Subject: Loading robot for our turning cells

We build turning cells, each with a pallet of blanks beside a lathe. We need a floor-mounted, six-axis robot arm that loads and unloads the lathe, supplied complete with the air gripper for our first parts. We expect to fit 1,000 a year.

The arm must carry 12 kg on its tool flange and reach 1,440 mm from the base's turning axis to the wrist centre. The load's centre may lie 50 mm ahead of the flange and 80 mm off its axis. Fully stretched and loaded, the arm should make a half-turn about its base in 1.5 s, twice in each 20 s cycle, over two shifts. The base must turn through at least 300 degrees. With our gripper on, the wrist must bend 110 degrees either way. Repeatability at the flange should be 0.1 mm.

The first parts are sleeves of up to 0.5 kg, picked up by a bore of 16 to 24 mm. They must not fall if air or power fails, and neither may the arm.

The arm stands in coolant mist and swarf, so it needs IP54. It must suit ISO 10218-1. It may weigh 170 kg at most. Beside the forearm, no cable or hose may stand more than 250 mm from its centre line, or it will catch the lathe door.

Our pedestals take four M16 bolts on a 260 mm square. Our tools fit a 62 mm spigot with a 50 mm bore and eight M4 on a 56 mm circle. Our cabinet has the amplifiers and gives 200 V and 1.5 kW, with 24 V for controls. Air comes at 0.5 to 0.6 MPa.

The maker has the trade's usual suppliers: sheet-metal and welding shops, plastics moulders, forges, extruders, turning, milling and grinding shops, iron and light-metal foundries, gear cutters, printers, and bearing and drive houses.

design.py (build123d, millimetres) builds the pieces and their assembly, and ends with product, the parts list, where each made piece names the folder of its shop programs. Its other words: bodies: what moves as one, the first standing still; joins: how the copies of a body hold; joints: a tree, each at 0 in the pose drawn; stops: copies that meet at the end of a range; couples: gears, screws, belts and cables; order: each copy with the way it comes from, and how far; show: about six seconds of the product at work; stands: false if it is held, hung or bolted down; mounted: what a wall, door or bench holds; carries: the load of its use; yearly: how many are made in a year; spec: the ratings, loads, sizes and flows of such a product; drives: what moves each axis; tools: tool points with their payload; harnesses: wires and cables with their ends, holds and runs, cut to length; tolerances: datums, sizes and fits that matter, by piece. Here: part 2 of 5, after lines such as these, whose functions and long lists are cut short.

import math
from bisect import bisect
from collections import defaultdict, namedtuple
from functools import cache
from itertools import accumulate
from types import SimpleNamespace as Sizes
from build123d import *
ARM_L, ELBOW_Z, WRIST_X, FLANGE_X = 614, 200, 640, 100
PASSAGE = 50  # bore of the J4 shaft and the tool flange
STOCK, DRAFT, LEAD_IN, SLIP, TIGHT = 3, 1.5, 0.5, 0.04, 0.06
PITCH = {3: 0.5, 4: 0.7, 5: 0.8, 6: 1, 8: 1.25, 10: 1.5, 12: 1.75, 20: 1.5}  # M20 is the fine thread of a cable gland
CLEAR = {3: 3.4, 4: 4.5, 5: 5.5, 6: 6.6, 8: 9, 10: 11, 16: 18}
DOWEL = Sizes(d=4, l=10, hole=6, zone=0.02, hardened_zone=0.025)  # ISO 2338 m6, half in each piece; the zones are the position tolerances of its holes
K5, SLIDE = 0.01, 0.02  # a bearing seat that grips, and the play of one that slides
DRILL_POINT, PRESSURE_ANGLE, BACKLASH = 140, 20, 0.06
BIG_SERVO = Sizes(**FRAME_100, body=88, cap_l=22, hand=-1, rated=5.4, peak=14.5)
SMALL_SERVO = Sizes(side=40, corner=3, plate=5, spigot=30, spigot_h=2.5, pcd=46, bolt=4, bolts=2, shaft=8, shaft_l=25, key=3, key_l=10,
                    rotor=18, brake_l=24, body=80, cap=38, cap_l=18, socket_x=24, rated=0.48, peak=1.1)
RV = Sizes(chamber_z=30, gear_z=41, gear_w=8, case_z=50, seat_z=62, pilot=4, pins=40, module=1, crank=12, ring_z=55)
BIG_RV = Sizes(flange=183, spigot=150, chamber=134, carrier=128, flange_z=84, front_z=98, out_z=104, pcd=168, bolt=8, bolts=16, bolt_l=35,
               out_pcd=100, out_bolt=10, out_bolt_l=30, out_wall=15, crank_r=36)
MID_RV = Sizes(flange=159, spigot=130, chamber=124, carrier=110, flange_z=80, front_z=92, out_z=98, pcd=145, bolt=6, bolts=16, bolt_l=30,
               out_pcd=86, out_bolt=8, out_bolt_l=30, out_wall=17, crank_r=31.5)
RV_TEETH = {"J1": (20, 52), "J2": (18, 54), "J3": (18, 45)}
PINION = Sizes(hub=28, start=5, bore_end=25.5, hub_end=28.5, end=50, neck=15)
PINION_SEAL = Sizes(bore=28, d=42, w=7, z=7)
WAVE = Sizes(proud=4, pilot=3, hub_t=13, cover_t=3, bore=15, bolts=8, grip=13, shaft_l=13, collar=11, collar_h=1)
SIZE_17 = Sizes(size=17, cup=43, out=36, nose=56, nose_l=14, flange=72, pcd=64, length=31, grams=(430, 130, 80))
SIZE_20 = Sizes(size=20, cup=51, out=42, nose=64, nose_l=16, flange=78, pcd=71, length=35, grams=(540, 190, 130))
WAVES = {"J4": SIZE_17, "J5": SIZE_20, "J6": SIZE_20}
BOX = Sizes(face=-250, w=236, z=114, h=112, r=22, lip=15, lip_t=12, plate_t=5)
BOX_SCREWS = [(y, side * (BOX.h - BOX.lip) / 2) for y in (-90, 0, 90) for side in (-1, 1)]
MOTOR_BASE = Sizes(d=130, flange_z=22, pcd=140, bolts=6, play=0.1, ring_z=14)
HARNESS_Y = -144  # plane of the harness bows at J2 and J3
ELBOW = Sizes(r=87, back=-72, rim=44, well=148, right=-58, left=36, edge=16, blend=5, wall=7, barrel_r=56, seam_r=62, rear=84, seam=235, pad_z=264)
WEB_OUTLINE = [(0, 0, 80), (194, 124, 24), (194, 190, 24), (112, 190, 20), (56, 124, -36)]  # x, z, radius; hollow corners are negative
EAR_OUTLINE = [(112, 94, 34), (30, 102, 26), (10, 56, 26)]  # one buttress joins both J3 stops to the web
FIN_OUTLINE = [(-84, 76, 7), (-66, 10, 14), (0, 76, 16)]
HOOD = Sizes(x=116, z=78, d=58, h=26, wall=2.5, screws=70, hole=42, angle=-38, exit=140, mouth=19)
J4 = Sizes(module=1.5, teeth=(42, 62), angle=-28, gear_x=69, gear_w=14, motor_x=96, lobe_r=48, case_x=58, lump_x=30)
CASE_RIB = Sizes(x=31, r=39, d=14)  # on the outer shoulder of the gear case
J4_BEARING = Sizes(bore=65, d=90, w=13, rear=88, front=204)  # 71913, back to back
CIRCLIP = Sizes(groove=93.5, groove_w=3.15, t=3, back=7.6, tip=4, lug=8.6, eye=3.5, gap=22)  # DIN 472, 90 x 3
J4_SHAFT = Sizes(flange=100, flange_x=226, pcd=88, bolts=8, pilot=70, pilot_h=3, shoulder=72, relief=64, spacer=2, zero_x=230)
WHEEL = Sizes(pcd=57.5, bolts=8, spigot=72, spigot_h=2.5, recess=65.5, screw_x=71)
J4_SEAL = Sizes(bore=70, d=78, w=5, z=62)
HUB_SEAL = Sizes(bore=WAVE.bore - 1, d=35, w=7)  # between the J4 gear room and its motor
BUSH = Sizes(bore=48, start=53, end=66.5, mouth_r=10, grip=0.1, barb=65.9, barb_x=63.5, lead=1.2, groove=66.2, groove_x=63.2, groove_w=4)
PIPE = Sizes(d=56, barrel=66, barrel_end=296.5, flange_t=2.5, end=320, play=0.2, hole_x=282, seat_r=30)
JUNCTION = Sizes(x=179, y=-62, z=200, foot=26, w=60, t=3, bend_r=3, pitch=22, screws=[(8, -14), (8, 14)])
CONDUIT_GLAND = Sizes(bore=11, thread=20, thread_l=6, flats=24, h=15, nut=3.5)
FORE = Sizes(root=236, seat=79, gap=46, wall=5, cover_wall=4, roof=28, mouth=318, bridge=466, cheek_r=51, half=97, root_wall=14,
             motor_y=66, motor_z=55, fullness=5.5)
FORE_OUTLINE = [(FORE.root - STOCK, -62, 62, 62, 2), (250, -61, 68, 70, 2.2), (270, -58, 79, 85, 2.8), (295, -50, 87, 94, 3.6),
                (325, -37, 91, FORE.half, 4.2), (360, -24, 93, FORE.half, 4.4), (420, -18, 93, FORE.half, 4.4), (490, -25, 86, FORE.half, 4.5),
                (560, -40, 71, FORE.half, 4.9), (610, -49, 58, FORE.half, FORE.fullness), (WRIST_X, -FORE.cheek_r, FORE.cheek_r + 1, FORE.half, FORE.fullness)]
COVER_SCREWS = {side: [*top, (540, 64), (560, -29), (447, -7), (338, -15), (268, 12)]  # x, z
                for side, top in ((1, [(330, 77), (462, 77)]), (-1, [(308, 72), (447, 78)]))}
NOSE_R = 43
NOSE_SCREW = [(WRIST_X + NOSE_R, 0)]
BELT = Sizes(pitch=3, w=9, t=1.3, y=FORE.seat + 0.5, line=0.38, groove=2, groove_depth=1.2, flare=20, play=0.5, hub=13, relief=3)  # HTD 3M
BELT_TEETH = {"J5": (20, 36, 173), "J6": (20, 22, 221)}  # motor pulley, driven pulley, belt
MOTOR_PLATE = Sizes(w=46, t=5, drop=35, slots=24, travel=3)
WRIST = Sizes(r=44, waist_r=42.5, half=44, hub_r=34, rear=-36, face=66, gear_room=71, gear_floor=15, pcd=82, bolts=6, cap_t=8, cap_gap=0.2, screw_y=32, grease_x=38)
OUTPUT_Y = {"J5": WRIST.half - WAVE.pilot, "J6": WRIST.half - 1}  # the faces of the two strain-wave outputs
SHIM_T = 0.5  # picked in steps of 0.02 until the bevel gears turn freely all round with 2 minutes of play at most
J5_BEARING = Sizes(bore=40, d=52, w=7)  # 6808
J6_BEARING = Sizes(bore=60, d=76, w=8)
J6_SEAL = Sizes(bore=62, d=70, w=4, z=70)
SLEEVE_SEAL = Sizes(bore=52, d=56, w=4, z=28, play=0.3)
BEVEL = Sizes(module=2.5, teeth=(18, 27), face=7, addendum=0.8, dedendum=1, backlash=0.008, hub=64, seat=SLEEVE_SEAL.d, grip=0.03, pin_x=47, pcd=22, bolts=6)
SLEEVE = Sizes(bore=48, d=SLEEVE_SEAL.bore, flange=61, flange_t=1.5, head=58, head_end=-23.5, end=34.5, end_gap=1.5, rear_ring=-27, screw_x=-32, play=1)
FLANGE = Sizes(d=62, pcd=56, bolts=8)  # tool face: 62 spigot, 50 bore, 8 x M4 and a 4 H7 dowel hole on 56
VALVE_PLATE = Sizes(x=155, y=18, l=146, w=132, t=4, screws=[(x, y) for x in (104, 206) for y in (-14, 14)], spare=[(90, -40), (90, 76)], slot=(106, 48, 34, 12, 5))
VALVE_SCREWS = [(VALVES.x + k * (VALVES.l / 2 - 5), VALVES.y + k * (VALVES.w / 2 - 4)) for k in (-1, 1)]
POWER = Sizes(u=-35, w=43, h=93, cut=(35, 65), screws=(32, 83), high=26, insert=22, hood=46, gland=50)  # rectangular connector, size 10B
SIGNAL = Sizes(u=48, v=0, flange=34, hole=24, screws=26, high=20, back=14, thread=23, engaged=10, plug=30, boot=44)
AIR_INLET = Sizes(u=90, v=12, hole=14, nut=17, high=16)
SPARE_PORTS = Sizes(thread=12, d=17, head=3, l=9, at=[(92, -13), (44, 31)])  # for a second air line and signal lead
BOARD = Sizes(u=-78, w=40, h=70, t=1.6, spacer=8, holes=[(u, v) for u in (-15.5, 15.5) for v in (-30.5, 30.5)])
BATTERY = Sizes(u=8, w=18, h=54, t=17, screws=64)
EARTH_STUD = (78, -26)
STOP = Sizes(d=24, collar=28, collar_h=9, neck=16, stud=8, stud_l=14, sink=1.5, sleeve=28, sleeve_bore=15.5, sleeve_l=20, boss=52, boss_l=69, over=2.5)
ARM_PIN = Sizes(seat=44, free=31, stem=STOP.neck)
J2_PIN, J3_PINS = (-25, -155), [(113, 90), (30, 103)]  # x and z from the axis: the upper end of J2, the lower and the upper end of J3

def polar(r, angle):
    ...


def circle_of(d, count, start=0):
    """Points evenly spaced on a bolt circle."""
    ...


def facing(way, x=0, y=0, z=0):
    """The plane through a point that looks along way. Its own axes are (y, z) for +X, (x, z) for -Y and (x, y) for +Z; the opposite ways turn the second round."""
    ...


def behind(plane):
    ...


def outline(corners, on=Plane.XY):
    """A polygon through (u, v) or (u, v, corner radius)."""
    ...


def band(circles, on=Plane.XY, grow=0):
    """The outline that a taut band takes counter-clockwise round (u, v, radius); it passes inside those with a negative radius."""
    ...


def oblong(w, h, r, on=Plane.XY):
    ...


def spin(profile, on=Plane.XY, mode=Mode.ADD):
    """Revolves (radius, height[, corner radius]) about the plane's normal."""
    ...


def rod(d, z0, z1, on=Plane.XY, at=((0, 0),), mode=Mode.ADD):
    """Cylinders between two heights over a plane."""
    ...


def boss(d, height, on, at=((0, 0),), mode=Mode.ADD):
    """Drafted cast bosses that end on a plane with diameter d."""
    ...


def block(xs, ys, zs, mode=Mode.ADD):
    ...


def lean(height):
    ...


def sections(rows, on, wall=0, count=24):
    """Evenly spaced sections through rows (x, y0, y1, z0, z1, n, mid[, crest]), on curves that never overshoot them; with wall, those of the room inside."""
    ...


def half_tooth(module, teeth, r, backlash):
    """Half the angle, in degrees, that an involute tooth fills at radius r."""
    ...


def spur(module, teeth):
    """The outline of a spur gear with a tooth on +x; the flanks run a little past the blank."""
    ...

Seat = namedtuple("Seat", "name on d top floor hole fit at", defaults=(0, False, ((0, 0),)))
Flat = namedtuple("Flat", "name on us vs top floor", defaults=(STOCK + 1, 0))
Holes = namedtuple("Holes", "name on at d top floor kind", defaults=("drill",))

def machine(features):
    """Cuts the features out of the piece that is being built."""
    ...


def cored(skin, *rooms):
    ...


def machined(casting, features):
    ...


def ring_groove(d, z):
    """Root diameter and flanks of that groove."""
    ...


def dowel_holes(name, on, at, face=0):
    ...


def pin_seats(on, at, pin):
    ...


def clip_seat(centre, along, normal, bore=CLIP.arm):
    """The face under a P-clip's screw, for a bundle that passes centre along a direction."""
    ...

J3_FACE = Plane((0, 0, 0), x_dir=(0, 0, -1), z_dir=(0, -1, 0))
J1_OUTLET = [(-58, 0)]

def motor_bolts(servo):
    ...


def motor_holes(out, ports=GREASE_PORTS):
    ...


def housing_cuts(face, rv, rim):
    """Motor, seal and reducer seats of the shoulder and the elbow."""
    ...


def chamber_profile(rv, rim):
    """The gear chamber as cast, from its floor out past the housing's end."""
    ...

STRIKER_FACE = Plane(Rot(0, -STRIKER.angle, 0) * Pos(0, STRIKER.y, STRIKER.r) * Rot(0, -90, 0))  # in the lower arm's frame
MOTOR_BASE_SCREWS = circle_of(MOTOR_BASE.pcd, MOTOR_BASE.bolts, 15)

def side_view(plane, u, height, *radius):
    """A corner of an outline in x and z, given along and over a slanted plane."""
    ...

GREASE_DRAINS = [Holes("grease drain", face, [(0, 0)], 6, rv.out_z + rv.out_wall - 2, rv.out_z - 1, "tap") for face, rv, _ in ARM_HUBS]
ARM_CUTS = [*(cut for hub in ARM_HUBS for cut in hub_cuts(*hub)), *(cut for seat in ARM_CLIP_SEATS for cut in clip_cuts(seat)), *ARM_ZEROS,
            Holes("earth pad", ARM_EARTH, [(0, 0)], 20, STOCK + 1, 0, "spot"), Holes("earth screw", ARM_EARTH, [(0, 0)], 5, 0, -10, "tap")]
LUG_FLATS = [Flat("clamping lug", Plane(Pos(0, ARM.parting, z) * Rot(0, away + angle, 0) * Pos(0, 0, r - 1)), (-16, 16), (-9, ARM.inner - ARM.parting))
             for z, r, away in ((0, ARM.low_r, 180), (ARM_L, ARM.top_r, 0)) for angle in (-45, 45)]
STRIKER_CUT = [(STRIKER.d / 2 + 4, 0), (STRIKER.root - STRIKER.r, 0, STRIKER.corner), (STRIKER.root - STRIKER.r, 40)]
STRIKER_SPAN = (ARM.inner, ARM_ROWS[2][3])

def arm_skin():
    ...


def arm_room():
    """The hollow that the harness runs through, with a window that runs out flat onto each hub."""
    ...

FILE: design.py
def make_lower_arm():
    inner, outer = STRIKER_SPAN
    with BuildPart() as arm:
        add(cored(arm_skin(), arm_room()))
        machine(ARM_CUTS + GREASE_DRAINS + LUG_FLATS)
        corners = [side_view(STRIKER_FACE, *corner) for corner in (*STRIKER_CUT, (STRIKER_CUT[0][0], STRIKER_CUT[-1][1]))]
        extrude(outline(corners, facing("-Y", y=inner)), inner - outer, dir=(0, -1, 0), mode=Mode.SUBTRACT)
    return arm.part


# ================================================================ elbow
J4_AXIS = facing("+X", z=ELBOW_Z)
J4_MOTOR = polar(J4.module * sum(J4.teeth) / 2, J4.angle)  # beside and below the J4 axis
J4_DRIVE = facing("+X", 0, J4_MOTOR[0], ELBOW_Z + J4_MOTOR[1])
CASE_OUTLINE = [(0, 0, ELBOW.seam_r), (*J4_MOTOR, J4.lobe_r)]
CASE_EARS = [(J4_MOTOR[0] + u, J4_MOTOR[1] + v) for u, v in (polar(J4.lobe_r + 4, J4.angle + a) for a in (-50, 50))]
CASE_FLANGE = [CASE_OUTLINE[0], (*CASE_EARS[0], 6), CASE_OUTLINE[1], (*CASE_EARS[1], 6)]
CASE_POCKETS = [polar(ELBOW.seam_r - 4.5, J4.angle + a) for a in (85, 148, 212, 275)]
CASE_SCREWS = CASE_POCKETS + CASE_EARS
CASE_SPAN = (-ELBOW.seam_r - 2, CASE_EARS[1][0] + 8), (CASE_EARS[0][1] - 8, ELBOW.seam_r + 2)
CASE_DOWELS = [polar(66, J4.angle + a) for a in (-42, 42)]
CASE_GRIP = 12
HOOD_FACE = Plane(facing("+Y", HOOD.x, ELBOW.left, HOOD.z).location * Rot(0, 0, HOOD.angle))
HOOD_SCREWS = [(side * HOOD.screws / 2, 0) for side in (-1, 1)]
SHROUD_FACE = facing("+Y", y=ELBOW.rim)
SHROUD_SCREWS = circle_of(ELBOW.well + 12, 3, 30)
ELBOW_CLIP = clip_seat((165, HARNESS_Y, 175), (0.94, 0, 0.34), (0, -1, 0))
POST_FACE = facing("-Y", ELBOW_CLIP.origin.X, ELBOW.right - 2, ELBOW_CLIP.origin.Z)
VALVE_FACE = facing("+Z", z=ELBOW.pad_z)
J3_PIN_FACE = facing("-Y", y=ELBOW.back + STOP.sink)
JUNCTION_FACE = Plane((JUNCTION.x, JUNCTION.y, JUNCTION.z), x_dir=(-1, 0, 0), z_dir=(0, -1, 0))


def flipped(points):
    """The same points on a plane that is turned round."""
    return [(u, -v) for u, v in points]


FRONT_SHOULDER = J4_BEARING.front + J4_BEARING.w
J4_BORE = Seat("bearing bore", J4_AXIS, J4_BEARING.d, FRONT_SHOULDER + 2, ELBOW.rear - STOCK - 1, J4_BEARING.d - 12, True)
J4_BORE_MOUTH = Seat("bearing bore", behind(J4_AXIS), J4_BEARING.d, -ELBOW.rear, -J4_BEARING.rear, fit=True)
# Each outer ring bears on a circlip, and these faces are the inner flanks of their grooves.
CIRCLIP_FACES = [J4_AXIS.offset(J4_BEARING.front - CIRCLIP.t), behind(J4_AXIS.offset(J4_BEARING.rear + J4_BEARING.w + CIRCLIP.t))]
CIRCLIP_GROOVES = [Seat("circlip groove", face, CIRCLIP.groove, CIRCLIP.groove_w, 0, J4_BEARING.d) for face in CIRCLIP_FACES]
J4_MOTOR_FACE = Plane(J4_DRIVE.offset(J4.motor_x).location * Rot(0, 0, J4.angle))
J4_PAD = SMALL_SERVO.side + 1
J4_MOTOR_SEAT = Flat("J4 motor seat", J4_MOTOR_FACE, (-J4_PAD / 2, J4.lobe_r), (-J4_PAD / 2, J4_PAD / 2))

J4_SPIGOT = Seat("J4 motor spigot", behind(J4_DRIVE), SMALL_SERVO.spigot, -ELBOW.rear - HUB_SEAL.w, -J4.motor_x - STOCK - 2)
CASE_FACE_FOOT = Flat("gear case face", behind(J4_AXIS.offset(ELBOW.rear)), (6, CASE_SPAN[0][1]), (67, 97))
ELBOW_CUTS = [*housing_cuts(J3_FACE, MID_RV, -ELBOW.back),
              Seat("shroud face", SHROUD_FACE, 2 * ELBOW.r + 2, STOCK + 1, 0, ELBOW.well - 4),
              Holes("shroud screws", SHROUD_FACE, SHROUD_SCREWS, 4, 0, -9, "tap"),
              Holes("hood screws", HOOD_FACE, HOOD_SCREWS, 4, 0, -10, "tap"),
              Holes("post pad", POST_FACE, [(0, 0)], 26, STOCK + 1, 0, "spot"),
              Holes("post thread", POST_FACE, [(0, 0)], 8, 0, -15, "tap"),
              Flat("gear case face", CASE_FACE_FOOT.on, CASE_SPAN[0], (-CASE_SPAN[1][1], CASE_FACE_FOOT.vs[0] + 1)),
              Seat("J4 hub seal", behind(J4_DRIVE), HUB_SEAL.d, -ELBOW.rear, -ELBOW.rear - HUB_SEAL.w, fit=True),
              Holes("J4 motor screws", behind(J4_DRIVE), flipped(circle_of(SMALL_SERVO.pcd, 2, J4.angle + 45)), 4, -ELBOW.rear, -J4.motor_x - 1.5, "tap"),
              Holes("gear case screws", behind(J4_AXIS), flipped(CASE_SCREWS), 4, -ELBOW.rear, -ELBOW.rear - 9.2, "tap"),
              dowel_holes("gear case dowels", behind(J4_AXIS), flipped(CASE_DOWELS), -ELBOW.rear),
              Seat("seam", J4_AXIS, 2 * ELBOW.seam_r + 4, ELBOW.seam + STOCK + 1, ELBOW.seam, 70),
              Seat("room for the shaft flange", J4_AXIS, J4_SHAFT.flange + 2, ELBOW.seam, J4_BORE.top, 70),
              Flat("valve pad", VALVE_FACE, (ELBOW.rear, ELBOW.seam), (-30, 30)),
              Holes("valve plate screws", VALVE_FACE, VALVE_PLATE.screws, 5, 0, -10, "tap"),
              Holes("room for a valve screw", VALVE_FACE, VALVE_SCREWS[:1], 6, 0, -3),
              *pin_seats(J3_PIN_FACE, J3_PINS, ARM_PIN), Holes("socket bracket screws", JUNCTION_FACE, JUNCTION.screws, 4, 0, -8, "tap"),
              Holes("J4 zero pin", facing("-Y", J4_SHAFT.zero_x, 0, ELBOW_Z), [(0, 0)], DOWEL.d, ELBOW.seam_r, J4_SHAFT.flange / 2, "ream")]
J3_ZERO = dowel_holes("J3 zero pin", facing("-Z", y=ELBOW.back + 16), [(0, 0)], ELBOW.r)
FIXTURE_HOLES = Holes("fixture holes", J3_PIN_FACE, J3_PINS, 6.6, STOP.sink, ELBOW.back - 2)  # on the axes of the stop pins


def web_body(wall=0):
    """The web between the J3 and J4 barrels, drafted both ways from y = 0."""
    with BuildPart() as web:
        side = band(WEB_OUTLINE, facing("-Y"), -wall)
        for y in (ELBOW.right + wall, ELBOW.left - wall):
            loft([side.face(), band(WEB_OUTLINE, facing("-Y", y=y), -wall - lean(abs(y))).face()], ruled=True)
        ends = web.edges().group_by(Axis.Y)
        fillet(ends[0] + ends[-1], ELBOW.edge - wall)
    return web.part


@cache
def elbow_skin():
    e = ELBOW
    with BuildPart() as elbow:
        add(web_body())
        spin([(0, -e.rim - STOCK), (e.r - lean(e.rim), -e.rim - STOCK), (e.r, 0), (e.r - lean(-e.back), -e.back, 1.5), (0, -e.back)], J3_FACE)
        fillet(elbow.edges(Select.NEW), e.blend)
        spin([(0, e.rear), (e.barrel_r, e.rear), (e.barrel_r, e.seam - 18, 8), (e.seam_r, e.seam - 9, 6), (e.seam_r, e.seam + STOCK), (0, e.seam + STOCK)], J4_AXIS)
        fillet(elbow.edges(Select.NEW), e.blend)
        extrude(band(CASE_FLANGE, J4_AXIS.offset(e.rear - STOCK)), J4.motor_x - e.rear + STOCK, dir=(1, 0, 0))
        extrude(oblong(J4_PAD + 10, J4_PAD, 0, Plane(J4_MOTOR_FACE.location * Pos(-5))), STOCK)
        extrude(oblong(128, 64, 10, facing("+Z", VALVE_PLATE.x, 0, e.pad_z - 22)), 22 + STOCK, taper=14)
        for y in (-5, 20):
            loft([band(FIN_OUTLINE, facing("-Y")).face(), band(FIN_OUTLINE, facing("-Y", y=y), -lean(2 * abs(y))).face()], ruled=True)
        loft([band(EAR_OUTLINE, facing("-Y", y=y), lean(y - e.back)).face() for y in (0, e.back)], ruled=True)
        extrude(oblong(34, 46, 6, Plane(JUNCTION_FACE.location * Pos(JUNCTION.foot / 2, 0, -12))), 12, taper=8)
        spin([(0, -STOCK), (e.well / 2 + 0.5, -STOCK, 2), (e.well / 2 + 1.5, -e.rim - STOCK - 1), (0, -e.rim - STOCK - 1)], J3_FACE, Mode.SUBTRACT)
        spin(chamber_profile(MID_RV, -e.back), J3_FACE, Mode.SUBTRACT)
        boss(20, 14, POST_FACE.offset(STOCK))
    return elbow.part


@cache
def elbow_room():
    """The hollow web with its cable windows, and the way for the J4 shaft."""
    e = ELBOW
    with BuildPart() as room:
        add(web_body(e.wall))
        rod(2 * e.r - 4, -100, 100, J3_FACE, mode=Mode.SUBTRACT)
        rod(2 * e.barrel_r - 8, 0, e.seam, J4_AXIS, mode=Mode.SUBTRACT)
        boss(HOOD.hole - 3, 50, HOOD_FACE.offset(30))
        extrude(oblong(46, 32, 12, facing("+Y", 172, e.left - 12, 121)), 36, taper=DRAFT)  # to the J4 motor's plugs
        extrude(oblong(44, 40, 16, facing("-Y", 166, e.right + 14, 116)), 44, taper=DRAFT)  # the motor cables come in
        boss(18, 22, behind(POST_FACE).offset(20), mode=Mode.SUBTRACT)
        spin([(0, 0), (EAR_OUTLINE[0][2] - 1, 0), (STOP.boss / 2 - 8, -STOP.boss_l, 8), (0, -STOP.boss_l)], Plane(J3_PIN_FACE.location * Pos(*J3_PINS[0])), Mode.SUBTRACT)
        rod(12, -15, 0, JUNCTION_FACE, JUNCTION.screws, Mode.SUBTRACT)
        rod(J4_BEARING.d - 8, e.rear - 35, e.seam + 35, J4_AXIS)
    return room.part


def make_elbow():
    return machined(cored(elbow_skin(), elbow_room()), [*ELBOW_CUTS, CASE_FACE_FOOT, J3_ZERO, FIXTURE_HOLES, J4_BORE, J4_BORE_MOUTH, *CIRCLIP_GROOVES, J4_SPIGOT, J4_MOTOR_SEAT])


WAVE_BOLTS = {joint: circle_of(unit.pcd, WAVE.bolts, 180 / WAVE.bolts) for joint, unit in WAVES.items()}
PINION_BOLTS = circle_of(24, 8)
J5_CIRCLE = circle_of(34, 10, -18)
J5_DOWELS, J5_BOLTS = J5_CIRCLE[:2], J5_CIRCLE[2:]  # dowels stand where the bevel ring leaves no room for screw heads
WHEEL_ROOM = J4.module * (J4.teeth[1] + 2) + 2
J4_OUTPUT = J4.gear_x + WAVE.pilot
CASE_FLOOR = J4_OUTPUT - SIZE_17.length
GEAR_CASE_CUTS = [Flat("joint face", J4_AXIS.offset(ELBOW.rear), *CASE_SPAN),
                  Seat("wheel room", J4_AXIS, WHEEL_ROOM, ELBOW.rear, J4.gear_x - 1.5),
                  Seat("reducer seat", J4_DRIVE, SIZE_17.flange, ELBOW.rear, CASE_FLOOR, fit=True),
                  Holes("reducer screws", J4_DRIVE, WAVE_BOLTS["J4"], 3, CASE_FLOOR, CASE_FLOOR - 8, "tap"),
                  Seat("seal seat", J4_AXIS, J4_SEAL.d, J4.gear_x - 1.5, J4_SEAL.z, 50, True),
                  Seat("shaft way", J4_AXIS, J4_SEAL.bore + 2, J4_SEAL.z, J4.lump_x, 50),
                  Holes("screw holes", J4_AXIS, CASE_SCREWS, CLEAR[4], ELBOW.rear, ELBOW.rear - CASE_GRIP - 1),
                  dowel_holes("dowel holes", J4_AXIS, CASE_DOWELS, ELBOW.rear),
                  Holes("screw pockets", behind(J4_AXIS), flipped(CASE_POCKETS), 13, 1 - J4.case_x, CASE_GRIP - ELBOW.rear, "spot"),
                  Holes("screw faces", behind(J4_AXIS), flipped(CASE_EARS), 8, CASE_GRIP + 2 - ELBOW.rear, CASE_GRIP - ELBOW.rear, "spot")]
# Grease goes in behind the wheel, passes the mesh and comes out beyond the pinion
CASE_PORTS = [Holes("grease port", Plane(axis.offset(ELBOW.rear - CASE_GRIP / 2).origin, x_dir=(1, 0, 0), z_dir=(0, *polar(side, J4.angle))), [(0, 0)], 6, r, room / 2 - 2.5, "tap")
              for axis, side, r, room in ((J4_AXIS, -1, ELBOW.seam_r, WHEEL_ROOM), (J4_DRIVE, 1, J4.lobe_r, SIZE_17.flange))]


@cache
def gear_case_skin():
    face = ELBOW.rear + STOCK
    with BuildPart() as case:
        loft([band(CASE_OUTLINE, J4_AXIS.offset(x), -0.5 - lean(face - x)).face() for x in (face, J4.case_x)], ruled=True)
        fillet(case.edges().group_by(Axis.X)[0], 8)
        loft([band(CASE_FLANGE, J4_AXIS.offset(x), -lean(face - x)).face() for x in (face, ELBOW.rear - CASE_GRIP - 1)], ruled=True)
        spin([(0, J4.lump_x), (J4.lobe_r - 3, J4.lump_x, 11), (J4.lobe_r - 1.5, J4.gear_x + 4), (0, J4.gear_x + 4)], J4_DRIVE)
        spin([(0, CASE_RIB.x), (CASE_RIB.d / 2, CASE_RIB.x, 4), (CASE_RIB.d / 2 + 1.5, J4.gear_x + 4), (0, J4.gear_x + 4)], Plane(J4_DRIVE.location * Pos(*polar(CASE_RIB.r, J4.angle))))
    return case.part


@cache
def gear_case_room():
    mouth = ELBOW.rear + 25
    with BuildPart() as room:
        spin([(0, CASE_FLOOR + STOCK), (SIZE_17.flange / 2 - 3, CASE_FLOOR + STOCK, 3), (SIZE_17.flange / 2, mouth), (0, mouth)], J4_DRIVE)
        spin([(0, J4.case_x - 12), (26, J4.case_x - 12), (27, J4.gear_x + 2), (WHEEL_ROOM / 2 - 4, J4.gear_x + 2, 3), (WHEEL_ROOM / 2 - 2, mouth), (0, mouth)], J4_AXIS)
    return room.part


def make_gear_case():
    return machined(cored(gear_case_skin(), gear_case_room()), GEAR_CASE_CUTS + CASE_PORTS)


# ================================================================ forearm
def belt_span(joint):
    """Centre distance of a wrist belt, from its tooth counts."""
    small, large, belt = (n * BELT.pitch for n in BELT_TEETH[joint])
    free = belt - (small + large) / 2
    return (free + math.sqrt(free ** 2 - 2 * ((large - small) / math.pi) ** 2)) / 4


SIDE = {"J5": 1, "J6": -1}  # the J5 drive lies under the left cover
MOTOR_X = {joint: WRIST_X - math.sqrt(belt_span(joint) ** 2 - FORE.motor_z ** 2) for joint in SIDE}
FORE_ROWS = [(x, z0, z1, -w, w, n, 0) for x, z0, z1, w, n in FORE_OUTLINE]
CHEEK_ROWS = [(WRIST_X + x, -z, z, -(w := FORE.half * (1 - (x / FORE.cheek_r) ** 5) ** 0.2), w, FORE.fullness - angle / 45, 0)
              for angle in (15, 30, 45, 58, 70, 78, 84) for z, x in [polar(FORE.cheek_r, angle)]]
TUBE_CLIP = Plane((426, 56, -14), x_dir=(1, 0, 0), z_dir=(0, 0, -1))  # under the left arm
WRIST_CLIP = facing("+Y", 348, FORE.gap + FORE.wall + 3, 21)  # under the left cover


def side_face(side, y=0):
    return facing("+Y" if side > 0 else "-Y", y=side * y)


def on_side(points, side):
    """Points (x, z) on the forearm's left or right face."""
    return flipped(points) if side > 0 else points


def plate_screws(joint):
    return [(MOTOR_X[joint] + k * MOTOR_PLATE.slots / 2, FORE.motor_z - MOTOR_PLATE.drop) for k in (-1, 1)]


def wave_seat(joint):
    """The face of the cheek that a strain-wave unit is screwed to; the J6 unit stands on the shim."""
    return OUTPUT_Y[joint] + SIZE_20.nose_l - SHIM_T * (joint == "J6")


def cheek_cuts(joint):
    side = SIDE[joint]
    face, seat = side_face(side), wave_seat(joint)
    return [Flat("cover face", side_face(side, FORE.seat), (FORE.root, WRIST_X + FORE.cheek_r), sorted((side * 52, -side * 92))),
            Seat("reducer pocket", face, SIZE_20.flange + 1, FORE.seat, seat, 52, at=[(WRIST_X, 0)]),
            Seat("belt relief", face, 52, FORE.seat, FORE.seat - BELT.relief, at=on_side([(WRIST_X - SIZE_20.flange / 2 - 4, 9)], side)),
            Holes("reducer screws", face, [(WRIST_X + u, v) for u, v in WAVE_BOLTS[joint]], 3, seat, seat - 8.5, "tap"),
            Holes("motor plate pads", face, on_side(plate_screws(joint), side), 20, FORE.motor_y + STOCK + 1, FORE.motor_y, "spot"),
            Holes("motor plate screws", face, on_side(plate_screws(joint), side), 4, FORE.motor_y, FORE.motor_y - 8.5, "tap"),
            Holes("cover screws", face, on_side(COVER_SCREWS[side], side), 4, FORE.seat, FORE.seat - 9, "tap"),
            Holes("nose screw", face, NOSE_SCREW, 3, FORE.seat, FORE.seat - 8.5, "tap")]


CHEEK_BORES = [Seat("reducer bore", side_face(side), SIZE_20.nose, wave_seat(joint), FORE.gap - STOCK - 1, 52, True, [(WRIST_X, 0)]) for joint, side in SIDE.items()]
J5_ZERO = polar(NOSE_R, 14)
ROOT_FACE = facing("-X", FORE.root)
ROOT_BOLTS = circle_of(J4_SHAFT.pcd, J4_SHAFT.bolts, 180 / J4_SHAFT.bolts)
FOREARM_CUTS = [*cheek_cuts("J5"), *cheek_cuts("J6"),
                Holes("tube clip pad", TUBE_CLIP, [(0, 0)], 28, STOCK + 1, 0, "spot"), Holes("tube clip screw", TUBE_CLIP, [(0, 0)], 4, 0, -7.5, "tap"),
                Holes("cable clip pad", WRIST_CLIP, [(0, 0)], 20, STOCK + 1, 0, "spot"), Holes("cable clip screw", WRIST_CLIP, [(0, 0)], 4, 0, -9.5, "tap"),
                Seat("root face", ROOT_FACE, 2 * ELBOW.seam_r + 8, STOCK + 1, 0, PASSAGE - 4),
                Seat("shaft pilot", ROOT_FACE, J4_SHAFT.pilot, 0, -J4_SHAFT.pilot_h - PIPE.flange_t, PASSAGE - 4, True),
                Seat("guide pipe barrel", ROOT_FACE, PIPE.barrel, -J4_SHAFT.pilot_h - PIPE.flange_t, FORE.root - PIPE.barrel_end - 0.5, PASSAGE - 4),
                Seat("guide pipe bore", ROOT_FACE, PIPE.d, FORE.root - PIPE.barrel_end - 0.5, FORE.root - PIPE.end - 1, PASSAGE - 4),
                Holes("shaft bolts", ROOT_FACE, ROOT_BOLTS, 5, 0, -FORE.root_wall - 1.5, "tap"),  # through, and sealed by the screws' thread locker
                Holes("J5 zero pin", side_face(-1), [(WRIST_X + J5_ZERO[0], J5_ZERO[1])], 3, FORE.seat, FORE.gap - 1, "ream")]


@cache
def forearm_skin(wall=0):
    """The forearm with its covers on, or the room a wall further in."""
    with BuildPart() as skin:
        loft(sections(FORE_ROWS + ([] if wall else CHEEK_ROWS), Plane.XZ, wall, 30 if wall else 56))
    return skin.part


@cache
def fork_gap(wall=0):
    """The open way under the bridge and between the fork's arms."""
    far = WRIST_X + 80
    with BuildPart() as gap:
        way = [(FORE.mouth - wall - 26, -80), (FORE.mouth - wall, FORE.roof + wall, 10), (FORE.bridge - wall, FORE.roof + wall, 14 - wall),
               (FORE.bridge - wall, 120), (far, 120), (far, -80)]
        extrude(outline(way, Plane.XZ), FORE.gap + wall, both=True)
        flanks = gap.edges().group_by(Axis.Y)
        fillet([e for e in flanks[0] + flanks[-1] if e.center().X < FORE.bridge + 1 and e.center().Z > -70], 6)
    return gap.part


@cache
def forearm_room():
    """Motor room and belt ways, open to both sides, with the J4 bore and the gap of the fork."""
    with BuildPart() as room:
        add(forearm_skin(FORE.wall))
        block((0, FORE.root + FORE.root_wall), (-100, 100), (-100, 100), mode=Mode.SUBTRACT)
        rod(SIZE_20.flange + 28, -100, 100, side_face(-1), [(WRIST_X + 8, 0)], Mode.SUBTRACT)
        add(fork_gap(FORE.wall), mode=Mode.SUBTRACT)
        for joint, side in SIDE.items():
            block((0, FORE.root + 44), (side * (FORE.seat - 7), side * 100), (-100, 100), mode=Mode.SUBTRACT)
            rod(12, FORE.seat - 15, 100, side_face(side), on_side(COVER_SCREWS[side], side), Mode.SUBTRACT)
            boss(14, FORE.motor_y + STOCK - FORE.gap - 2, side_face(side, FORE.motor_y + STOCK), on_side(plate_screws(joint), side), Mode.SUBTRACT)
        boss(14, 8, WRIST_CLIP.offset(STOCK), mode=Mode.SUBTRACT)
        boss(16, 16, facing("+Y", TUBE_CLIP.origin.X, TUBE_CLIP.origin.Y + 7, TUBE_CLIP.origin.Z + 5), mode=Mode.SUBTRACT)
        rod(PASSAGE + 2, FORE.root - 40, FORE.mouth + 20, facing("+X"))
        rod(SIZE_20.nose - 2 * STOCK, -100, 100, side_face(-1), [(WRIST_X, 0)])
        for side in SIDE.values():
            rod(SIZE_20.flange - 2 * STOCK, FORE.seat - 10, 100, side_face(side), [(WRIST_X, 0)])
        add(fork_gap())
    return room.part


@cache
def forearm_body():
    with BuildPart() as forearm:
        add(forearm_skin())
        block((0, 2 * WRIST_X), (-FORE.seat - STOCK, FORE.seat + STOCK), (-150, 150), mode=Mode.INTERSECT)
    return forearm.part


def make_forearm():
    return machined(cored(forearm_body(), forearm_room()), FOREARM_CUTS + CHEEK_BORES)


COVER_GRIP = 3


def cover_cuts(side):
    inside = behind(side_face(side, FORE.seat))
    return [Flat("joint face", inside, (FORE.root, WRIST_X + FORE.cheek_r), sorted((-side * 54, side * 92))),
            Holes("screw holes", inside, on_side(COVER_SCREWS[side], -side), CLEAR[4], 0, -COVER_GRIP - 1),
            Holes("screw pockets", side_face(side), on_side(COVER_SCREWS[side], side), 8, FORE.half, FORE.seat + COVER_GRIP, "spot"),
            Holes("nose screw hole", inside, NOSE_SCREW, CLEAR[3], 0, -COVER_GRIP - 1),
            Holes("nose screw pocket", side_face(side), NOSE_SCREW, 10, FORE.half, FORE.seat + COVER_GRIP, "spot")]


@cache
def cover_room(side):
    mouth = FORE.seat - 12
    with BuildPart() as room:
        add(forearm_skin(FORE.cover_wall))
        block((FORE.root + 30, WRIST_X - 12), (side * mouth, side * 100), (-100, 100), mode=Mode.INTERSECT)
        spin([(0, mouth), (36, mouth), (25, FORE.half - FORE.cover_wall, 4), (0, FORE.half - FORE.cover_wall)], Plane(Pos(WRIST_X) * side_face(side).location))
        boss(14, 32, behind(side_face(side, mouth - 1)), on_side(COVER_SCREWS[side], -side), Mode.SUBTRACT)
    return room.part


@cache
def cover_skin(side):
    """It ends in a land 1 mm high, which shows as the seam."""
    with BuildPart() as cover:
        add(forearm_skin())
        block((0, 2 * WRIST_X), (side * (FORE.seat + 1), side * 100), (-150, 150), mode=Mode.INTERSECT)
        extrude(cover.faces().filter_by(GeomType.PLANE)[0], STOCK + 1, dir=(0, -side, 0))
    return cover.part


def make_forearm_cover(side):
    return machined(cored(cover_skin(side), cover_room(side)), cover_cuts(side))


# ================================================================ wrist
J6_AXIS = facing("+X")
SLEEVE_FACE = WRIST.rear + 1
WRIST_CAP_SCREWS = circle_of(WRIST.pcd, WRIST.bolts, 30)
SLEEVE_SCREWS = [Holes("sleeve screw", facing(way, SLEEVE.screw_x), [(0, 0)], 3, SLEEVE.head / 2 + 5, SLEEVE.head / 2 - 1, "tap") for way in ("+Z", "-Z")]
WRIST_PORTS = [Holes("grease port", facing(way, WRIST.grease_x), [(0, 0)], 6, WRIST.waist_r, WRIST.gear_room / 2 - 2, "tap") for way in ("+Z", "-Z")]
WRIST_CUTS = [Seat("cap face", J6_AXIS, 2 * WRIST.r + 4, WRIST.face + STOCK + 1, WRIST.face, 60),
              Seat("gear room", J6_AXIS, WRIST.gear_room, WRIST.face, WRIST.gear_floor, PASSAGE),
              Seat("J6 bearing", J6_AXIS, J6_BEARING.d, WRIST.face, WRIST.face - J6_BEARING.w - 2, 60, True),
              Holes("cap screws", J6_AXIS, WRIST_CAP_SCREWS, 3, WRIST.face, WRIST.face - 8, "tap"),
              *(Seat("hub face", side_face(side), 2 * WRIST.hub_r + 4, WRIST.half + STOCK + 1, WRIST.half) for side in (1, -1)),
              Seat("J5 pilot", side_face(1), SIZE_20.out, WRIST.half, OUTPUT_Y["J5"], fit=True),
              Holes("J5 screws", side_face(1), J5_BOLTS, CLEAR[4], OUTPUT_Y["J5"], WRIST.screw_y - 1),
              Holes("J5 dowels", side_face(1), J5_DOWELS, DOWEL.d, OUTPUT_Y["J5"], WRIST.screw_y - 1, "ream"),
              Holes("J5 zero pin", side_face(-1), [J5_ZERO], 3, WRIST.waist_r, WRIST.waist_r - 5, "ream"),
              Seat("support bearing", side_face(-1), J5_BEARING.d, WRIST.half, 30, fit=True),
              Seat("pinion way", side_face(-1), J5_BEARING.d - 5, 30, 12),
              Seat("sleeve face", behind(J6_AXIS), SLEEVE.flange + 8, 1 - WRIST.rear, -SLEEVE_FACE, PASSAGE - 4),
              Holes("J5 screw face", side_face(-1), [(0, 0)], 44, -12, -WRIST.screw_y, "spot")]
SLEEVE_SEAT = Seat("sleeve seat", behind(J6_AXIS), SLEEVE.head, -SLEEVE_FACE, -WRIST.gear_floor - 1, PASSAGE - 4, True)


@cache
def wrist_skin():
    w = WRIST
    with BuildPart() as wrist:
        spin([(0, w.rear), (32, w.rear, 2), (w.waist_r, 2, 50), (w.waist_r, 44), (w.waist_r - 1.5, 47, 2), (w.r + 0.3, 51, 2),
              (w.r + 0.3, w.face + STOCK), (0, w.face + STOCK)], J6_AXIS)
        spin([(0, -w.half - STOCK), (w.hub_r - 1.5, -w.half - STOCK), (w.hub_r, 0), (w.hub_r - 1.5, w.half + STOCK), (0, w.half + STOCK)], side_face(-1))
    return wrist.part


@cache
def wrist_room():
    with BuildPart() as room:
        r = WRIST.gear_room / 2 - STOCK
        spin([(0, WRIST.rear - 30), (PASSAGE / 2, WRIST.rear - 30), (PASSAGE / 2, 18), (r, 22), (r, WRIST.face + 30), (0, WRIST.face + 30)], J6_AXIS)
    return room.part


def make_wrist_body():
    return machined(cored(wrist_skin(), wrist_room()), [*WRIST_CUTS, SLEEVE_SEAT, *SLEEVE_SCREWS, *WRIST_PORTS])


# ================================================================ gears, shafts and pulleys
def key_depth(shaft, key):
    """From the axis to the floor of a hub's keyway (DIN 6885)."""
    return round(shaft / 2 + 0.46 * key, 1)


# A turned piece is given by its outside and its bore, as (radius, height) with the height rising.
Turned = namedtuple("Turned", "outside bore", defaults=((),))


def turn(blank):
    """Revolves a turned blank about z."""
    spin([*blank.outside, *(blank.bore or [(0, blank.outside[0][1]), (0, blank.outside[-1][1])])[::-1]])


def step(d, z0, z1, low=0, high=0):
    """One diameter of a turned profile, with chamfers at its ends; in a bore they are negative."""
    r = d / 2
    return [*([(r - low, z0)] if low else []), (r, z0 + abs(low)), (r, z1 - abs(high)), *([(r - high, z1)] if high else [])]


def cut_groove(root, z0, z1):
    """An outside groove down to a root diameter."""
    spin([*step(root, z0, z1), *step(root + 8, z1, z0)], mode=Mode.SUBTRACT)


def cut_teeth(module, teeth, z0, z1):
    with BuildSketch(Plane.XY.offset(z0)) as gaps:
        Circle(module * (teeth / 2 + 3))
        add(spur(module, teeth), mode=Mode.SUBTRACT)
    extrude(gaps.sketch, z1 - z0, dir=(0, 0, 1), mode=Mode.SUBTRACT)


MOTOR_BASE_BLANK = Turned([*step(MOTOR_BASE.d - MOTOR_BASE.play, 0, MOTOR_BASE.flange_z, 1), *step(BIG_RV.spigot - 0.6, MOTOR_BASE.flange_z, RV.chamber_z, LEAD_IN, LEAD_IN)],
                          [*step(BIG_SERVO.spigot, 0, BIG_SERVO.spigot_h + 1, -LEAD_IN), *step(PINION_SEAL.d, BIG_SERVO.spigot_h + 1, PINION_SEAL.z + PINION_SEAL.w, -LEAD_IN),
                           *step(PINION_SEAL.bore + 6, PINION_SEAL.z + PINION_SEAL.w, RV.chamber_z)])
MOTOR_BASE_CUTS = [*motor_holes(facing("-Z"), J1_OUTLET),
                   Holes("screw holes", facing("-Z"), flipped(MOTOR_BASE_SCREWS), CLEAR[5], -MOTOR_BASE.flange_z, -RV.chamber_z - 1)]

def make_motor_base():
    """It carries the J1 motor, and goes into the turret from below."""
    with BuildPart() as base:
        turn(MOTOR_BASE_BLANK)
        cut_groove(*ring_groove(MOTOR_BASE.d, MOTOR_BASE.ring_z))
        machine(MOTOR_BASE_CUTS)
    return base.part


PINION_RELIEF = Sizes(d=21.5, z=PINION.bore_end - 3, w=3)  # the broach runs out here


def pinion_blank(joint):
    p = PINION
    return Turned([*step(p.hub, p.start, p.hub_end, LEAD_IN, 3), *step(p.neck, p.hub_end, RV.gear_z),
                   *step(RV.module * (RV_TEETH[joint][0] + 2), RV.gear_z, p.end, 0, LEAD_IN)],
                  [*step(BIG_SERVO.shaft, p.start, p.bore_end, -LEAD_IN), *step(CLEAR[5], p.bore_end, p.end)])


def make_input_pinion(joint):
    with BuildPart() as pinion:
        turn(pinion_blank(joint))
        rod(PINION_RELIEF.d, PINION_RELIEF.z, PINION.bore_end, mode=Mode.SUBTRACT)
        cut_teeth(RV.module, RV_TEETH[joint][0], RV.gear_z - 2, PINION.end + 1)
        block((0, key_depth(BIG_SERVO.shaft, BIG_SERVO.key)), (-BIG_SERVO.key / 2, BIG_SERVO.key / 2), (0, PINION_RELIEF.z + 1), Mode.SUBTRACT)
    return pinion.part


GEAR_SPLIT, GEAR_FRONT = J4.gear_x + J4.gear_w / 2, J4.gear_x + J4.gear_w
J4_PINION = Turned(step(J4.module * (J4.teeth[0] + 2), J4.gear_x, GEAR_FRONT, LEAD_IN, LEAD_IN),
                   [*step(SIZE_17.out, J4.gear_x, J4_OUTPUT, -0.3), *step(WAVE.bore, J4_OUTPUT, GEAR_FRONT)])
J4_PINION_CUTS = [Holes("screw holes", Plane.XY, PINION_BOLTS, CLEAR[4], GEAR_FRONT, J4_OUTPUT - 1),
                  Holes("counterbores", Plane.XY, PINION_BOLTS, 7.5, GEAR_FRONT, GEAR_FRONT - 4, "spot")]

# The J4 wheel has two halves. The front one is dowelled to the shaft and bears on one flank of the pinion's teeth. With the gear case on and J4 at the
# tightest place of its range, the rear one is turned by its spanner holes to 0.01 short of the other flank, and the eight screws clamp both
# The flanks of these gears and of the bevel pair are ground after hardening, true to their seats. That is a gear grinder's work: here they are cut to size
FLANKS = Sizes(grade=4, runout=0.01, stock=0.1)  # ISO 1328 and ISO 17485
WHEEL_TIP, SPACER_X = J4.module * (J4.teeth[1] + 2), J4_BEARING.rear - J4_SHAFT.spacer
WHEEL_BOLTS, WHEEL_DOWELS = circle_of(WHEEL.pcd, WHEEL.bolts, 180 / WHEEL.bolts), circle_of(WHEEL.pcd, 2)
WHEEL_PLAY = math.degrees(2 * BACKLASH / (J4.module * J4.teeth[1] / 2))
J4_WHEEL = Turned([*step(WHEEL_TIP, GEAR_SPLIT, GEAR_FRONT, 0.3, LEAD_IN), *step(J4_SHAFT.shoulder, GEAR_FRONT, SPACER_X, 0, 0.3)],
                  [*step(WHEEL.spigot, GEAR_SPLIT, GEAR_SPLIT + WHEEL.spigot_h, -0.3), *step(PASSAGE, GEAR_SPLIT + WHEEL.spigot_h, GEAR_FRONT),
                   *step(J4_BEARING.bore, GEAR_FRONT, SPACER_X, 0, -0.3)])
J4_WHEEL_CUTS = [Holes("screw holes", Plane.XY, WHEEL_BOLTS, CLEAR[4], GEAR_FRONT, GEAR_SPLIT + 2), dowel_holes("dowel holes", Plane.XY, WHEEL_DOWELS, GEAR_FRONT)]
BACKLASH_WHEEL = Turned([*step(J4_SEAL.bore, J4.case_x, J4.gear_x, 0.8), *step(WHEEL_TIP, J4.gear_x, GEAR_SPLIT - 0.1, LEAD_IN, 0.3),
                         *step(WHEEL.spigot - SLIDE, GEAR_SPLIT - 0.1, GEAR_SPLIT + WHEEL.spigot_h, 0, 0.3)],
                        [*step(WHEEL.recess, J4.case_x, WHEEL.screw_x, -0.3), *step(PASSAGE, WHEEL.screw_x, GEAR_SPLIT + WHEEL.spigot_h)])
BACKLASH_WHEEL_CUTS = [Holes("screw holes", facing("-Z"), WHEEL_BOLTS, CLEAR[4], -WHEEL.screw_x, -GEAR_SPLIT - WHEEL.spigot_h - 0.5),
                       Holes("spanner holes", facing("-Z"), circle_of(WHEEL.pcd, 2, 90), 4, -WHEEL.screw_x, -WHEEL.screw_x - 4)]
BARB_GROOVE = (BUSH.groove, BUSH.groove_x, BUSH.groove_x + BUSH.groove_w)


def make_j4_gear(blank, teeth, cuts, inner_grooves=()):
    with BuildPart() as gear:
        turn(blank)
        for groove in inner_grooves:
            rod(*groove, mode=Mode.SUBTRACT)
        cut_teeth(J4.module, teeth, J4.gear_x - 1, GEAR_FRONT + 1)
        machine(cuts)
    return gear.part


# The front bearing's seat grips; the rear one slides, so that the wheel can press it on through the preload spacer.
J4_RELIEF = (J4_SHAFT.relief, J4_BEARING.rear + J4_BEARING.w + 2, J4_BEARING.front - 2)
J4_SEATS = [(J4_BEARING.bore - SLIDE, GEAR_FRONT, J4_RELIEF[1]), (J4_BEARING.bore + K5, J4_RELIEF[2], FRONT_SHOULDER)]
J4_SHAFT_BLANK = Turned([*step(J4_BEARING.bore - SLIDE, GEAR_FRONT, J4_RELIEF[1], LEAD_IN), *step(*J4_SEATS[1]),
                         *step(J4_SHAFT.shoulder, FRONT_SHOULDER, J4_SHAFT.flange_x), *step(J4_SHAFT.flange, J4_SHAFT.flange_x, FORE.root, LEAD_IN, LEAD_IN),
                         *step(J4_SHAFT.pilot - SLIP, FORE.root, FORE.root + J4_SHAFT.pilot_h, 0, LEAD_IN)],
                        step(PASSAGE, GEAR_FRONT, FORE.root + J4_SHAFT.pilot_h, -0.3, -2))
J4_SHAFT_CUTS = [Holes("bolt holes", Plane.XY, ROOT_BOLTS, CLEAR[5], FORE.root, J4_SHAFT.flange_x - 1),
                 Holes("wheel screws", facing("-Z"), WHEEL_BOLTS, 4, -GEAR_FRONT, -GEAR_FRONT - 9, "tap"),
                 dowel_holes("wheel dowels", facing("-Z"), WHEEL_DOWELS, -GEAR_FRONT),
                 dowel_holes("J4 zero pin", facing("-X", z=J4_SHAFT.zero_x), [(0, 0)], J4_SHAFT.flange / 2)]


def make_j4_shaft():
    with BuildPart() as shaft:
        turn(J4_SHAFT_BLANK)
        cut_groove(*J4_RELIEF)
        machine(J4_SHAFT_CUTS)
    return shaft.part


# The preload spacer is ground to suit each pair of J4 bearings, for 300 N with the wheel hard on the shaft's end
PRELOAD_SPACER = Turned(step(J4_SHAFT.shoulder, SPACER_X, J4_BEARING.rear), step(J4_BEARING.bore + 0.2, SPACER_X, J4_BEARING.rear))
CABLE_BUSH = Turned([*step(J4_SEAL.bore, BUSH.start, J4.case_x, 0.3), *step(BUSH.barb, J4.case_x, BUSH.end - BUSH.lead), (BUSH.barb / 2 - LEAD_IN, BUSH.end)],
                    step(BUSH.bore, BUSH.start, BUSH.end, 0, -1))
BUSH_SEAT = (WHEEL.recess + BUSH.grip, J4.case_x, BUSH.barb_x)


def make_plain(blank):
    with BuildPart() as piece:
        turn(blank)
    return piece.part


def make_cable_bush():
    """A bell mouth that leads the wires and tubes into the J4 shaft. It is pressed in until its barb lies in the wheel's groove"""
    with BuildPart() as bush:
        turn(CABLE_BUSH)
        cut_groove(*BUSH_SEAT)
        fillet(bush.edges().filter_by(GeomType.CIRCLE).group_by(Axis.Z)[0].sort_by(SortBy.RADIUS)[0], BUSH.mouth_r)
    return bush.part


PIPE_START = FORE.root + J4_SHAFT.pilot_h
GUIDE_PIPE = Turned([*step(J4_SHAFT.pilot - 2 * PIPE.play, PIPE_START, PIPE_START + PIPE.flange_t), *step(PIPE.barrel - PIPE.play, PIPE_START + PIPE.flange_t, PIPE.barrel_end, 0, LEAD_IN),
                     *step(PIPE.d - PIPE.play, PIPE.barrel_end, PIPE.end, 0, LEAD_IN)], step(PASSAGE, PIPE_START, PIPE.end, -1, -1.5))
PIPE_SEAT = facing("+X", PIPE.seat_r, 0, PIPE.hole_x)
PIPE_CUTS = [Holes("gland seat", PIPE_SEAT, [(0, 0)], CONDUIT_GLAND.flats + 8, PIPE.barrel / 2 - PIPE.seat_r, 0, "spot"),
             Holes("gland thread", PIPE_SEAT, [(0, 0)], CONDUIT_GLAND.thread, 0, -11, "tap")]


def make_guide_pipe():
    """Bedded in liquid gasket, it walls the motor room off from the hollow way. The wrist motors' plugs pass the gland's hole one by one"""
    with BuildPart() as pipe:
        turn(GUIDE_PIPE)
        machine(PIPE_CUTS)
    return pipe.part


CONE = BEVEL.module * math.hypot(*BEVEL.teeth) / 2  # from the common apex to the heel of the teeth
TOE = 1 - BEVEL.face / CONE


def heel(teeth, height, scale=1):
    """(radius, z) on a bevel gear's back cone, a height over its pitch circle. The apex is the origin."""
    cone = math.asin(BEVEL.module * teeth / 2 / CONE)
    return scale * (CONE * math.sin(cone) + height * math.cos(cone)), scale * (CONE * math.cos(cone) - height * math.sin(cone))


def bevel_flank(teeth):
    """Root, middle and tip of the flank beside the gap on +x, at the heel."""
    virtual = teeth * CONE / heel(teeth, 0)[1]
    pitch_r, points = BEVEL.module * virtual / 2, []
    for height in (-BEVEL.dedendum * BEVEL.module, 0, BEVEL.addendum * BEVEL.module + 0.3):
        along, across = polar(pitch_r + height, 180 / virtual - half_tooth(BEVEL.module, virtual, pitch_r + height, BEVEL.backlash))
        r, z = heel(teeth, along - pitch_r)
        points.append(Vector(r, across, z))
    return points


def cut_bevel_teeth(teeth):
    with BuildPart() as gap:
        ends = []
        for scale in (TOE - 0.004, 1.004):
            left, right = ([Vector(p.X, side * p.Y, p.Z) * scale for p in bevel_flank(teeth)] for side in (1, -1))
            ends.append(Face(Wire([Edge.make_three_point_arc(*left), Edge.make_line(left[2], right[2]),
                                   Edge.make_three_point_arc(*right[::-1]), Edge.make_line(right[0], left[0])])))
        loft(ends, ruled=True)
    with PolarLocations(0, teeth):
        add(gap.part, mode=Mode.SUBTRACT)


TIP, UNDER_ROOT = BEVEL.addendum * BEVEL.module, -BEVEL.dedendum * BEVEL.module - 0.6
PINION_BACK = OUTPUT_Y["J6"]
BEVEL_PINION = Turned([heel(BEVEL.teeth[0], TIP, TOE), heel(BEVEL.teeth[0], TIP), *step(J5_BEARING.bore + K5, heel(BEVEL.teeth[0], UNDER_ROOT)[1], PINION_BACK, 0, LEAD_IN),
                       *step(WAVE.bore - K5, PINION_BACK, PINION_BACK + 3, 0, LEAD_IN)],
                      [heel(BEVEL.teeth[0], UNDER_ROOT, TOE), *step(10, heel(BEVEL.teeth[0], UNDER_ROOT, TOE)[1], PINION_BACK + 3)])
# Button heads stand on the toe face, each under a tooth, so that the rim stays solid.
PINION_TOE = heel(BEVEL.teeth[0], UNDER_ROOT, TOE)[1]
BEVEL_BOLTS = circle_of(BEVEL.pcd, BEVEL.bolts, 180 / BEVEL.bolts)
BEVEL_PINION_CUTS = [Holes("screw holes", facing("-Z"), BEVEL_BOLTS, CLEAR[4], -math.floor(PINION_TOE), -PINION_BACK - 1)]


def make_bevel_pinion():
    with BuildPart() as pinion:
        turn(BEVEL_PINION)
        cut_bevel_teeth(BEVEL.teeth[0])
        machine(BEVEL_PINION_CUTS)
    return pinion.part


J6_BEARING_X = WRIST.face - J6_BEARING.w - 2
BEVEL_RING = Turned([heel(BEVEL.teeth[1], TIP, TOE), heel(BEVEL.teeth[1], TIP), *step(BEVEL.hub, heel(BEVEL.teeth[1], UNDER_ROOT)[1], J6_BEARING_X, 0, 0.3)],
                    [*step(SLEEVE.d + SLEEVE.play, heel(BEVEL.teeth[1], UNDER_ROOT, TOE)[1], SLEEVE_SEAL.z),
                     *step(BEVEL.seat, SLEEVE_SEAL.z, J6_BEARING_X, 0, -LEAD_IN)])
# Ring and flange are reamed together once pressed, and the pins set with retaining compound; here each piece gets its own holes
RING_PINS = [Holes("cross pin", facing(way, z=BEVEL.pin_x), [(0, 0)], 3, BEVEL.hub / 2, PASSAGE / 2 - 1, "ream") for way in ("+X", "-X")]


def make_bevel_ring():
    with BuildPart() as ring:
        turn(BEVEL_RING)
        cut_bevel_teeth(BEVEL.teeth[1])
        machine(RING_PINS)
    return ring.part


FLANGE_BOLTS = circle_of(FLANGE.pcd, FLANGE.bolts, 180 / FLANGE.bolts)
COLLAR_X = J6_BEARING_X + J6_BEARING.w
# The flange's rear end reaches over the wrist sleeve and shuts the sleeve seal in
FLANGE_REAR, FLANGE_BORE_X = SLEEVE_SEAL.z + SLEEVE_SEAL.w + SLEEVE_SEAL.play, SLEEVE.end + SLEEVE.end_gap
TOOL_FLANGE = Turned([*step(BEVEL.seat + BEVEL.grip, FLANGE_REAR, J6_BEARING_X + 0.3, LEAD_IN), *step(J6_BEARING.bore + K5, J6_BEARING_X + 0.3, COLLAR_X, 0.3),
                      *step(FLANGE.d + 3, COLLAR_X, COLLAR_X + 3), *step(FLANGE.d - SLIP / 2, COLLAR_X + 3, FLANGE_X, 0, 0.3)],
                     [*step(SLEEVE.d + SLEEVE.play, FLANGE_REAR, FLANGE_BORE_X), *step(PASSAGE, FLANGE_BORE_X, FLANGE_X, -0.3, -0.3)])
FLANGE_DOWEL = [(0, FLANGE.pcd / 2)]
TOOL_FLANGE_CUTS = [Holes("tool screws", Plane.XY, FLANGE_BOLTS, 4, FLANGE_X, FLANGE_X - 9.5, "tap"), dowel_holes("tool dowel", Plane.XY, FLANGE_DOWEL, FLANGE_X)]
FLANGE_MARK = Holes("J6 zero mark", facing("-X", z=WRIST.face + WRIST.cap_t + 3), [(0, 0)], 2, FLANGE.d / 2 + 0.1, FLANGE.d / 2 - 0.8)


def make_tool_flange():
    with BuildPart() as flange:
        turn(TOOL_FLANGE)
        machine([*TOOL_FLANGE_CUTS, *RING_PINS, FLANGE_MARK])
    return flange.part


CAP_FRONT = WRIST.face + WRIST.cap_t
# The cap's spigot clamps the bearing's outer ring: its flange stands off the body by more than the ring's width may fall short, and liquid gasket fills the gap.
WRIST_CAP = Turned([*step(J6_BEARING.d - SLIP, COLLAR_X, WRIST.face + WRIST.cap_gap, 0.3), *step(2 * WRIST.r, WRIST.face + WRIST.cap_gap, CAP_FRONT, 1, 1)],
                   [*step(J6_SEAL.d, COLLAR_X, J6_SEAL.z - 2), *step(J6_SEAL.d - 4, J6_SEAL.z - 2, J6_SEAL.z), *step(J6_SEAL.d, J6_SEAL.z, CAP_FRONT, 0, -LEAD_IN)])
WRIST_CAP_CUTS = [Holes("screw holes", Plane.XY, WRIST_CAP_SCREWS, CLEAR[3], CAP_FRONT, WRIST.face - 0.5),
                  Holes("screw notches", Plane.XY, WRIST_CAP_SCREWS, 8, CAP_FRONT, WRIST.face + 4, "spot"),
                  Holes("J6 zero mark", Plane.XY, [(-J6_SEAL.d / 2 - 3, 0)], 2, CAP_FRONT, CAP_FRONT - 0.8)]


def make_wrist_cap():
    with BuildPart() as cap:
        turn(WRIST_CAP)
        machine(WRIST_CAP_CUTS)
    return cap.part


WRIST_SLEEVE = Turned([*step(SLEEVE.flange, SLEEVE_FACE - SLEEVE.flange_t, SLEEVE_FACE, 0.3), *step(SLEEVE.head - SLIDE, SLEEVE_FACE, SLEEVE.head_end, 0, LEAD_IN),
                       *step(SLEEVE.d, SLEEVE.head_end, SLEEVE.end, 0, 1)],
                      step(SLEEVE.bore, SLEEVE_FACE - SLEEVE.flange_t, SLEEVE.end, -2, -LEAD_IN))


def make_wrist_sleeve():
    """It keeps the grease round the bevel gears, and coolant and fingers out of them"""
    with BuildPart() as sleeve:
        turn(WRIST_SLEEVE)
        cut_groove(*ring_groove(SLEEVE.head, SLEEVE.rear_ring))
    return sleeve.part


PULLEY_FACE = BELT.w + BELT.play
# Each pulley butts on its shaft's shoulder. Its two ends, by its teeth:
PULLEY_ENDS = {BELT_TEETH["J5"][0]: (FORE.motor_y + PINION.start - BELT.y, PULLEY_FACE),
               **{BELT_TEETH[joint][1]: (-2, BELT.y + BELT.w - y - SIZE_20.length - WAVE.collar_h) for joint, y in OUTPUT_Y.items()}}


def pulley_d(teeth):
    return round(teeth * BELT.pitch / math.pi - 2 * BELT.line, 2)


def pulley_blank(teeth):
    """The belt's edge lies at z = 0, over the flange; the two pulleys of a belt have their flanges on opposite sides."""
    low, high = PULLEY_ENDS[teeth]
    return Turned([*step(BELT.hub, low, -2) * (low < -2), *step(pulley_d(teeth) + 4, -2, -BELT.play), *step(pulley_d(teeth), -BELT.play, PULLEY_FACE),
                   *step(BELT.hub, PULLEY_FACE, high) * (high > PULLEY_FACE)], step(SMALL_SERVO.shaft, low, high))


def groove_line(teeth):
    """The middle of a round groove on X: in along one flared flank, out along the other."""
    root = Vector((pulley_d(teeth) + BELT.groove) / 2 - BELT.groove_depth, 0)
    return [root + polar(BELT.groove, -BELT.flare), root, root + polar(BELT.groove, BELT.flare)]


def pulley_screw(teeth):
    return Holes("set screw", facing("-X", z=BELT.w / 2), [(0, 0)], 3, pulley_d(teeth) / 2, SMALL_SERVO.shaft / 2 - 1.5, "tap")


def make_pulley(teeth):
    with BuildPart() as pulley:
        turn(pulley_blank(teeth))
        way_in, root, way_out = groove_line(teeth)
        with BuildSketch(mode=Mode.PRIVATE) as groove:
            for mouth in (way_in, way_out):
                SlotCenterPoint((root + mouth) / 2, root, BELT.groove)
        with BuildSketch(Plane.XY.offset(-BELT.play)), PolarLocations(0, teeth, 180 / teeth):
            add(groove.sketch)
        extrude(amount=BELT.w + 2 * BELT.play, mode=Mode.SUBTRACT)
        machine([pulley_screw(teeth)])
        block((0, key_depth(SMALL_SERVO.shaft, SMALL_SERVO.key)), (-SMALL_SERVO.key / 2, SMALL_SERVO.key / 2), (-BELT.w, 2 * BELT.w), Mode.SUBTRACT)
    return pulley.part


def make_belt(joint):
    """Its teeth are left off"""
    wheels = [(MOTOR_X[joint], FORE.motor_z, pulley_d(BELT_TEETH[joint][0]) / 2), (WRIST_X, 0, pulley_d(BELT_TEETH[joint][1]) / 2)]
    with BuildPart() as belt:
        extrude(band(wheels, grow=BELT.t), BELT.w / 2, both=True)
        extrude(band(wheels, grow=SLIP), BELT.w, both=True, mode=Mode.SUBTRACT)
    return belt.part


# ================================================================ sheet pieces
# A flat piece: corners (u, v, radius), or a diameter; round holes (d, points); windows (u, v, width, height, corner radius).
Blank = namedtuple("Blank", "t edge holes windows tapped", defaults=((), ()))


def corners(u0, u1, v0, v1, r):
    return [(u0, v0, r), (u1, v0, r), (u1, v1, r), (u0, v1, r)]


def grid(u, v, du, dv):
    return [(u + a * du / 2, v + b * dv / 2) for a in (-1, 1) for b in (-1, 1)]


def flat_sketch(blank):
    with BuildSketch() as flat:
        add(outline(blank.edge)) if isinstance(blank.edge, list) else Circle(blank.edge / 2)
        for d, points in blank.holes:
            with Locations(points):
                Circle(d / 2, mode=Mode.SUBTRACT)
        for u, v, w, h, r in blank.windows:
            with Locations((u, v)):
                RectangleRounded(w, h, r, mode=Mode.SUBTRACT)
    return flat.sketch


def make_plate(blank):
    with BuildPart() as plate:
        extrude(flat_sketch(blank), blank.t, dir=(0, 0, 1))
        machine(blank.tapped)
    return plate.part


POWER_SCREWS, SIGNAL_SCREWS = grid(POWER.u, 0, *POWER.screws), grid(SIGNAL.u, SIGNAL.v, SIGNAL.screws, SIGNAL.screws)
BOARD_POSTS = [(BOARD.u + u, v) for u, v in BOARD.holes]
BATTERY_SCREWS = [(BATTERY.u, side * BATTERY.screws / 2) for side in (-1, 1)]
CONNECTOR_PLATE = Blank(BOX.plate_t, corners(-BOX.w / 2, BOX.w / 2, -BOX.h / 2, BOX.h / 2, BOX.r),
                        [(CLEAR[5], BOX_SCREWS), (SIGNAL.hole + 0.5, [(SIGNAL.u, SIGNAL.v)]), (AIR_INLET.hole + 0.3, [(AIR_INLET.u, AIR_INLET.v)])],
                        [(POWER.u, 0, *POWER.cut, 2)],
                        [Holes(name, Plane.XY, points, d, BOX.plate_t, -2 * PITCH[d], "tap") for name, d, points in (
                            ("power socket", 4, POWER_SCREWS), ("signal socket, board, battery", 3, SIGNAL_SCREWS + BOARD_POSTS + BATTERY_SCREWS),
                            ("earth screw", 5, [EARTH_STUD]), ("spare ports", SPARE_PORTS.thread, SPARE_PORTS.at))])
MOTOR_PLATE_BLANK = Blank(MOTOR_PLATE.t, corners(-MOTOR_PLATE.w / 2, MOTOR_PLATE.w / 2, -MOTOR_PLATE.drop - 7, SMALL_SERVO.side / 2, 4),
                          [(SMALL_SERVO.spigot + 0.3, [(0, 0)])],
                          [(k * MOTOR_PLATE.slots / 2, -MOTOR_PLATE.drop, CLEAR[4] + MOTOR_PLATE.travel, CLEAR[4], 2.2) for k in (-1, 1)],
                          [Holes("motor screws", Plane.XY, motor_bolts(SMALL_SERVO), 4, MOTOR_PLATE.t, -1.5, "tap")])
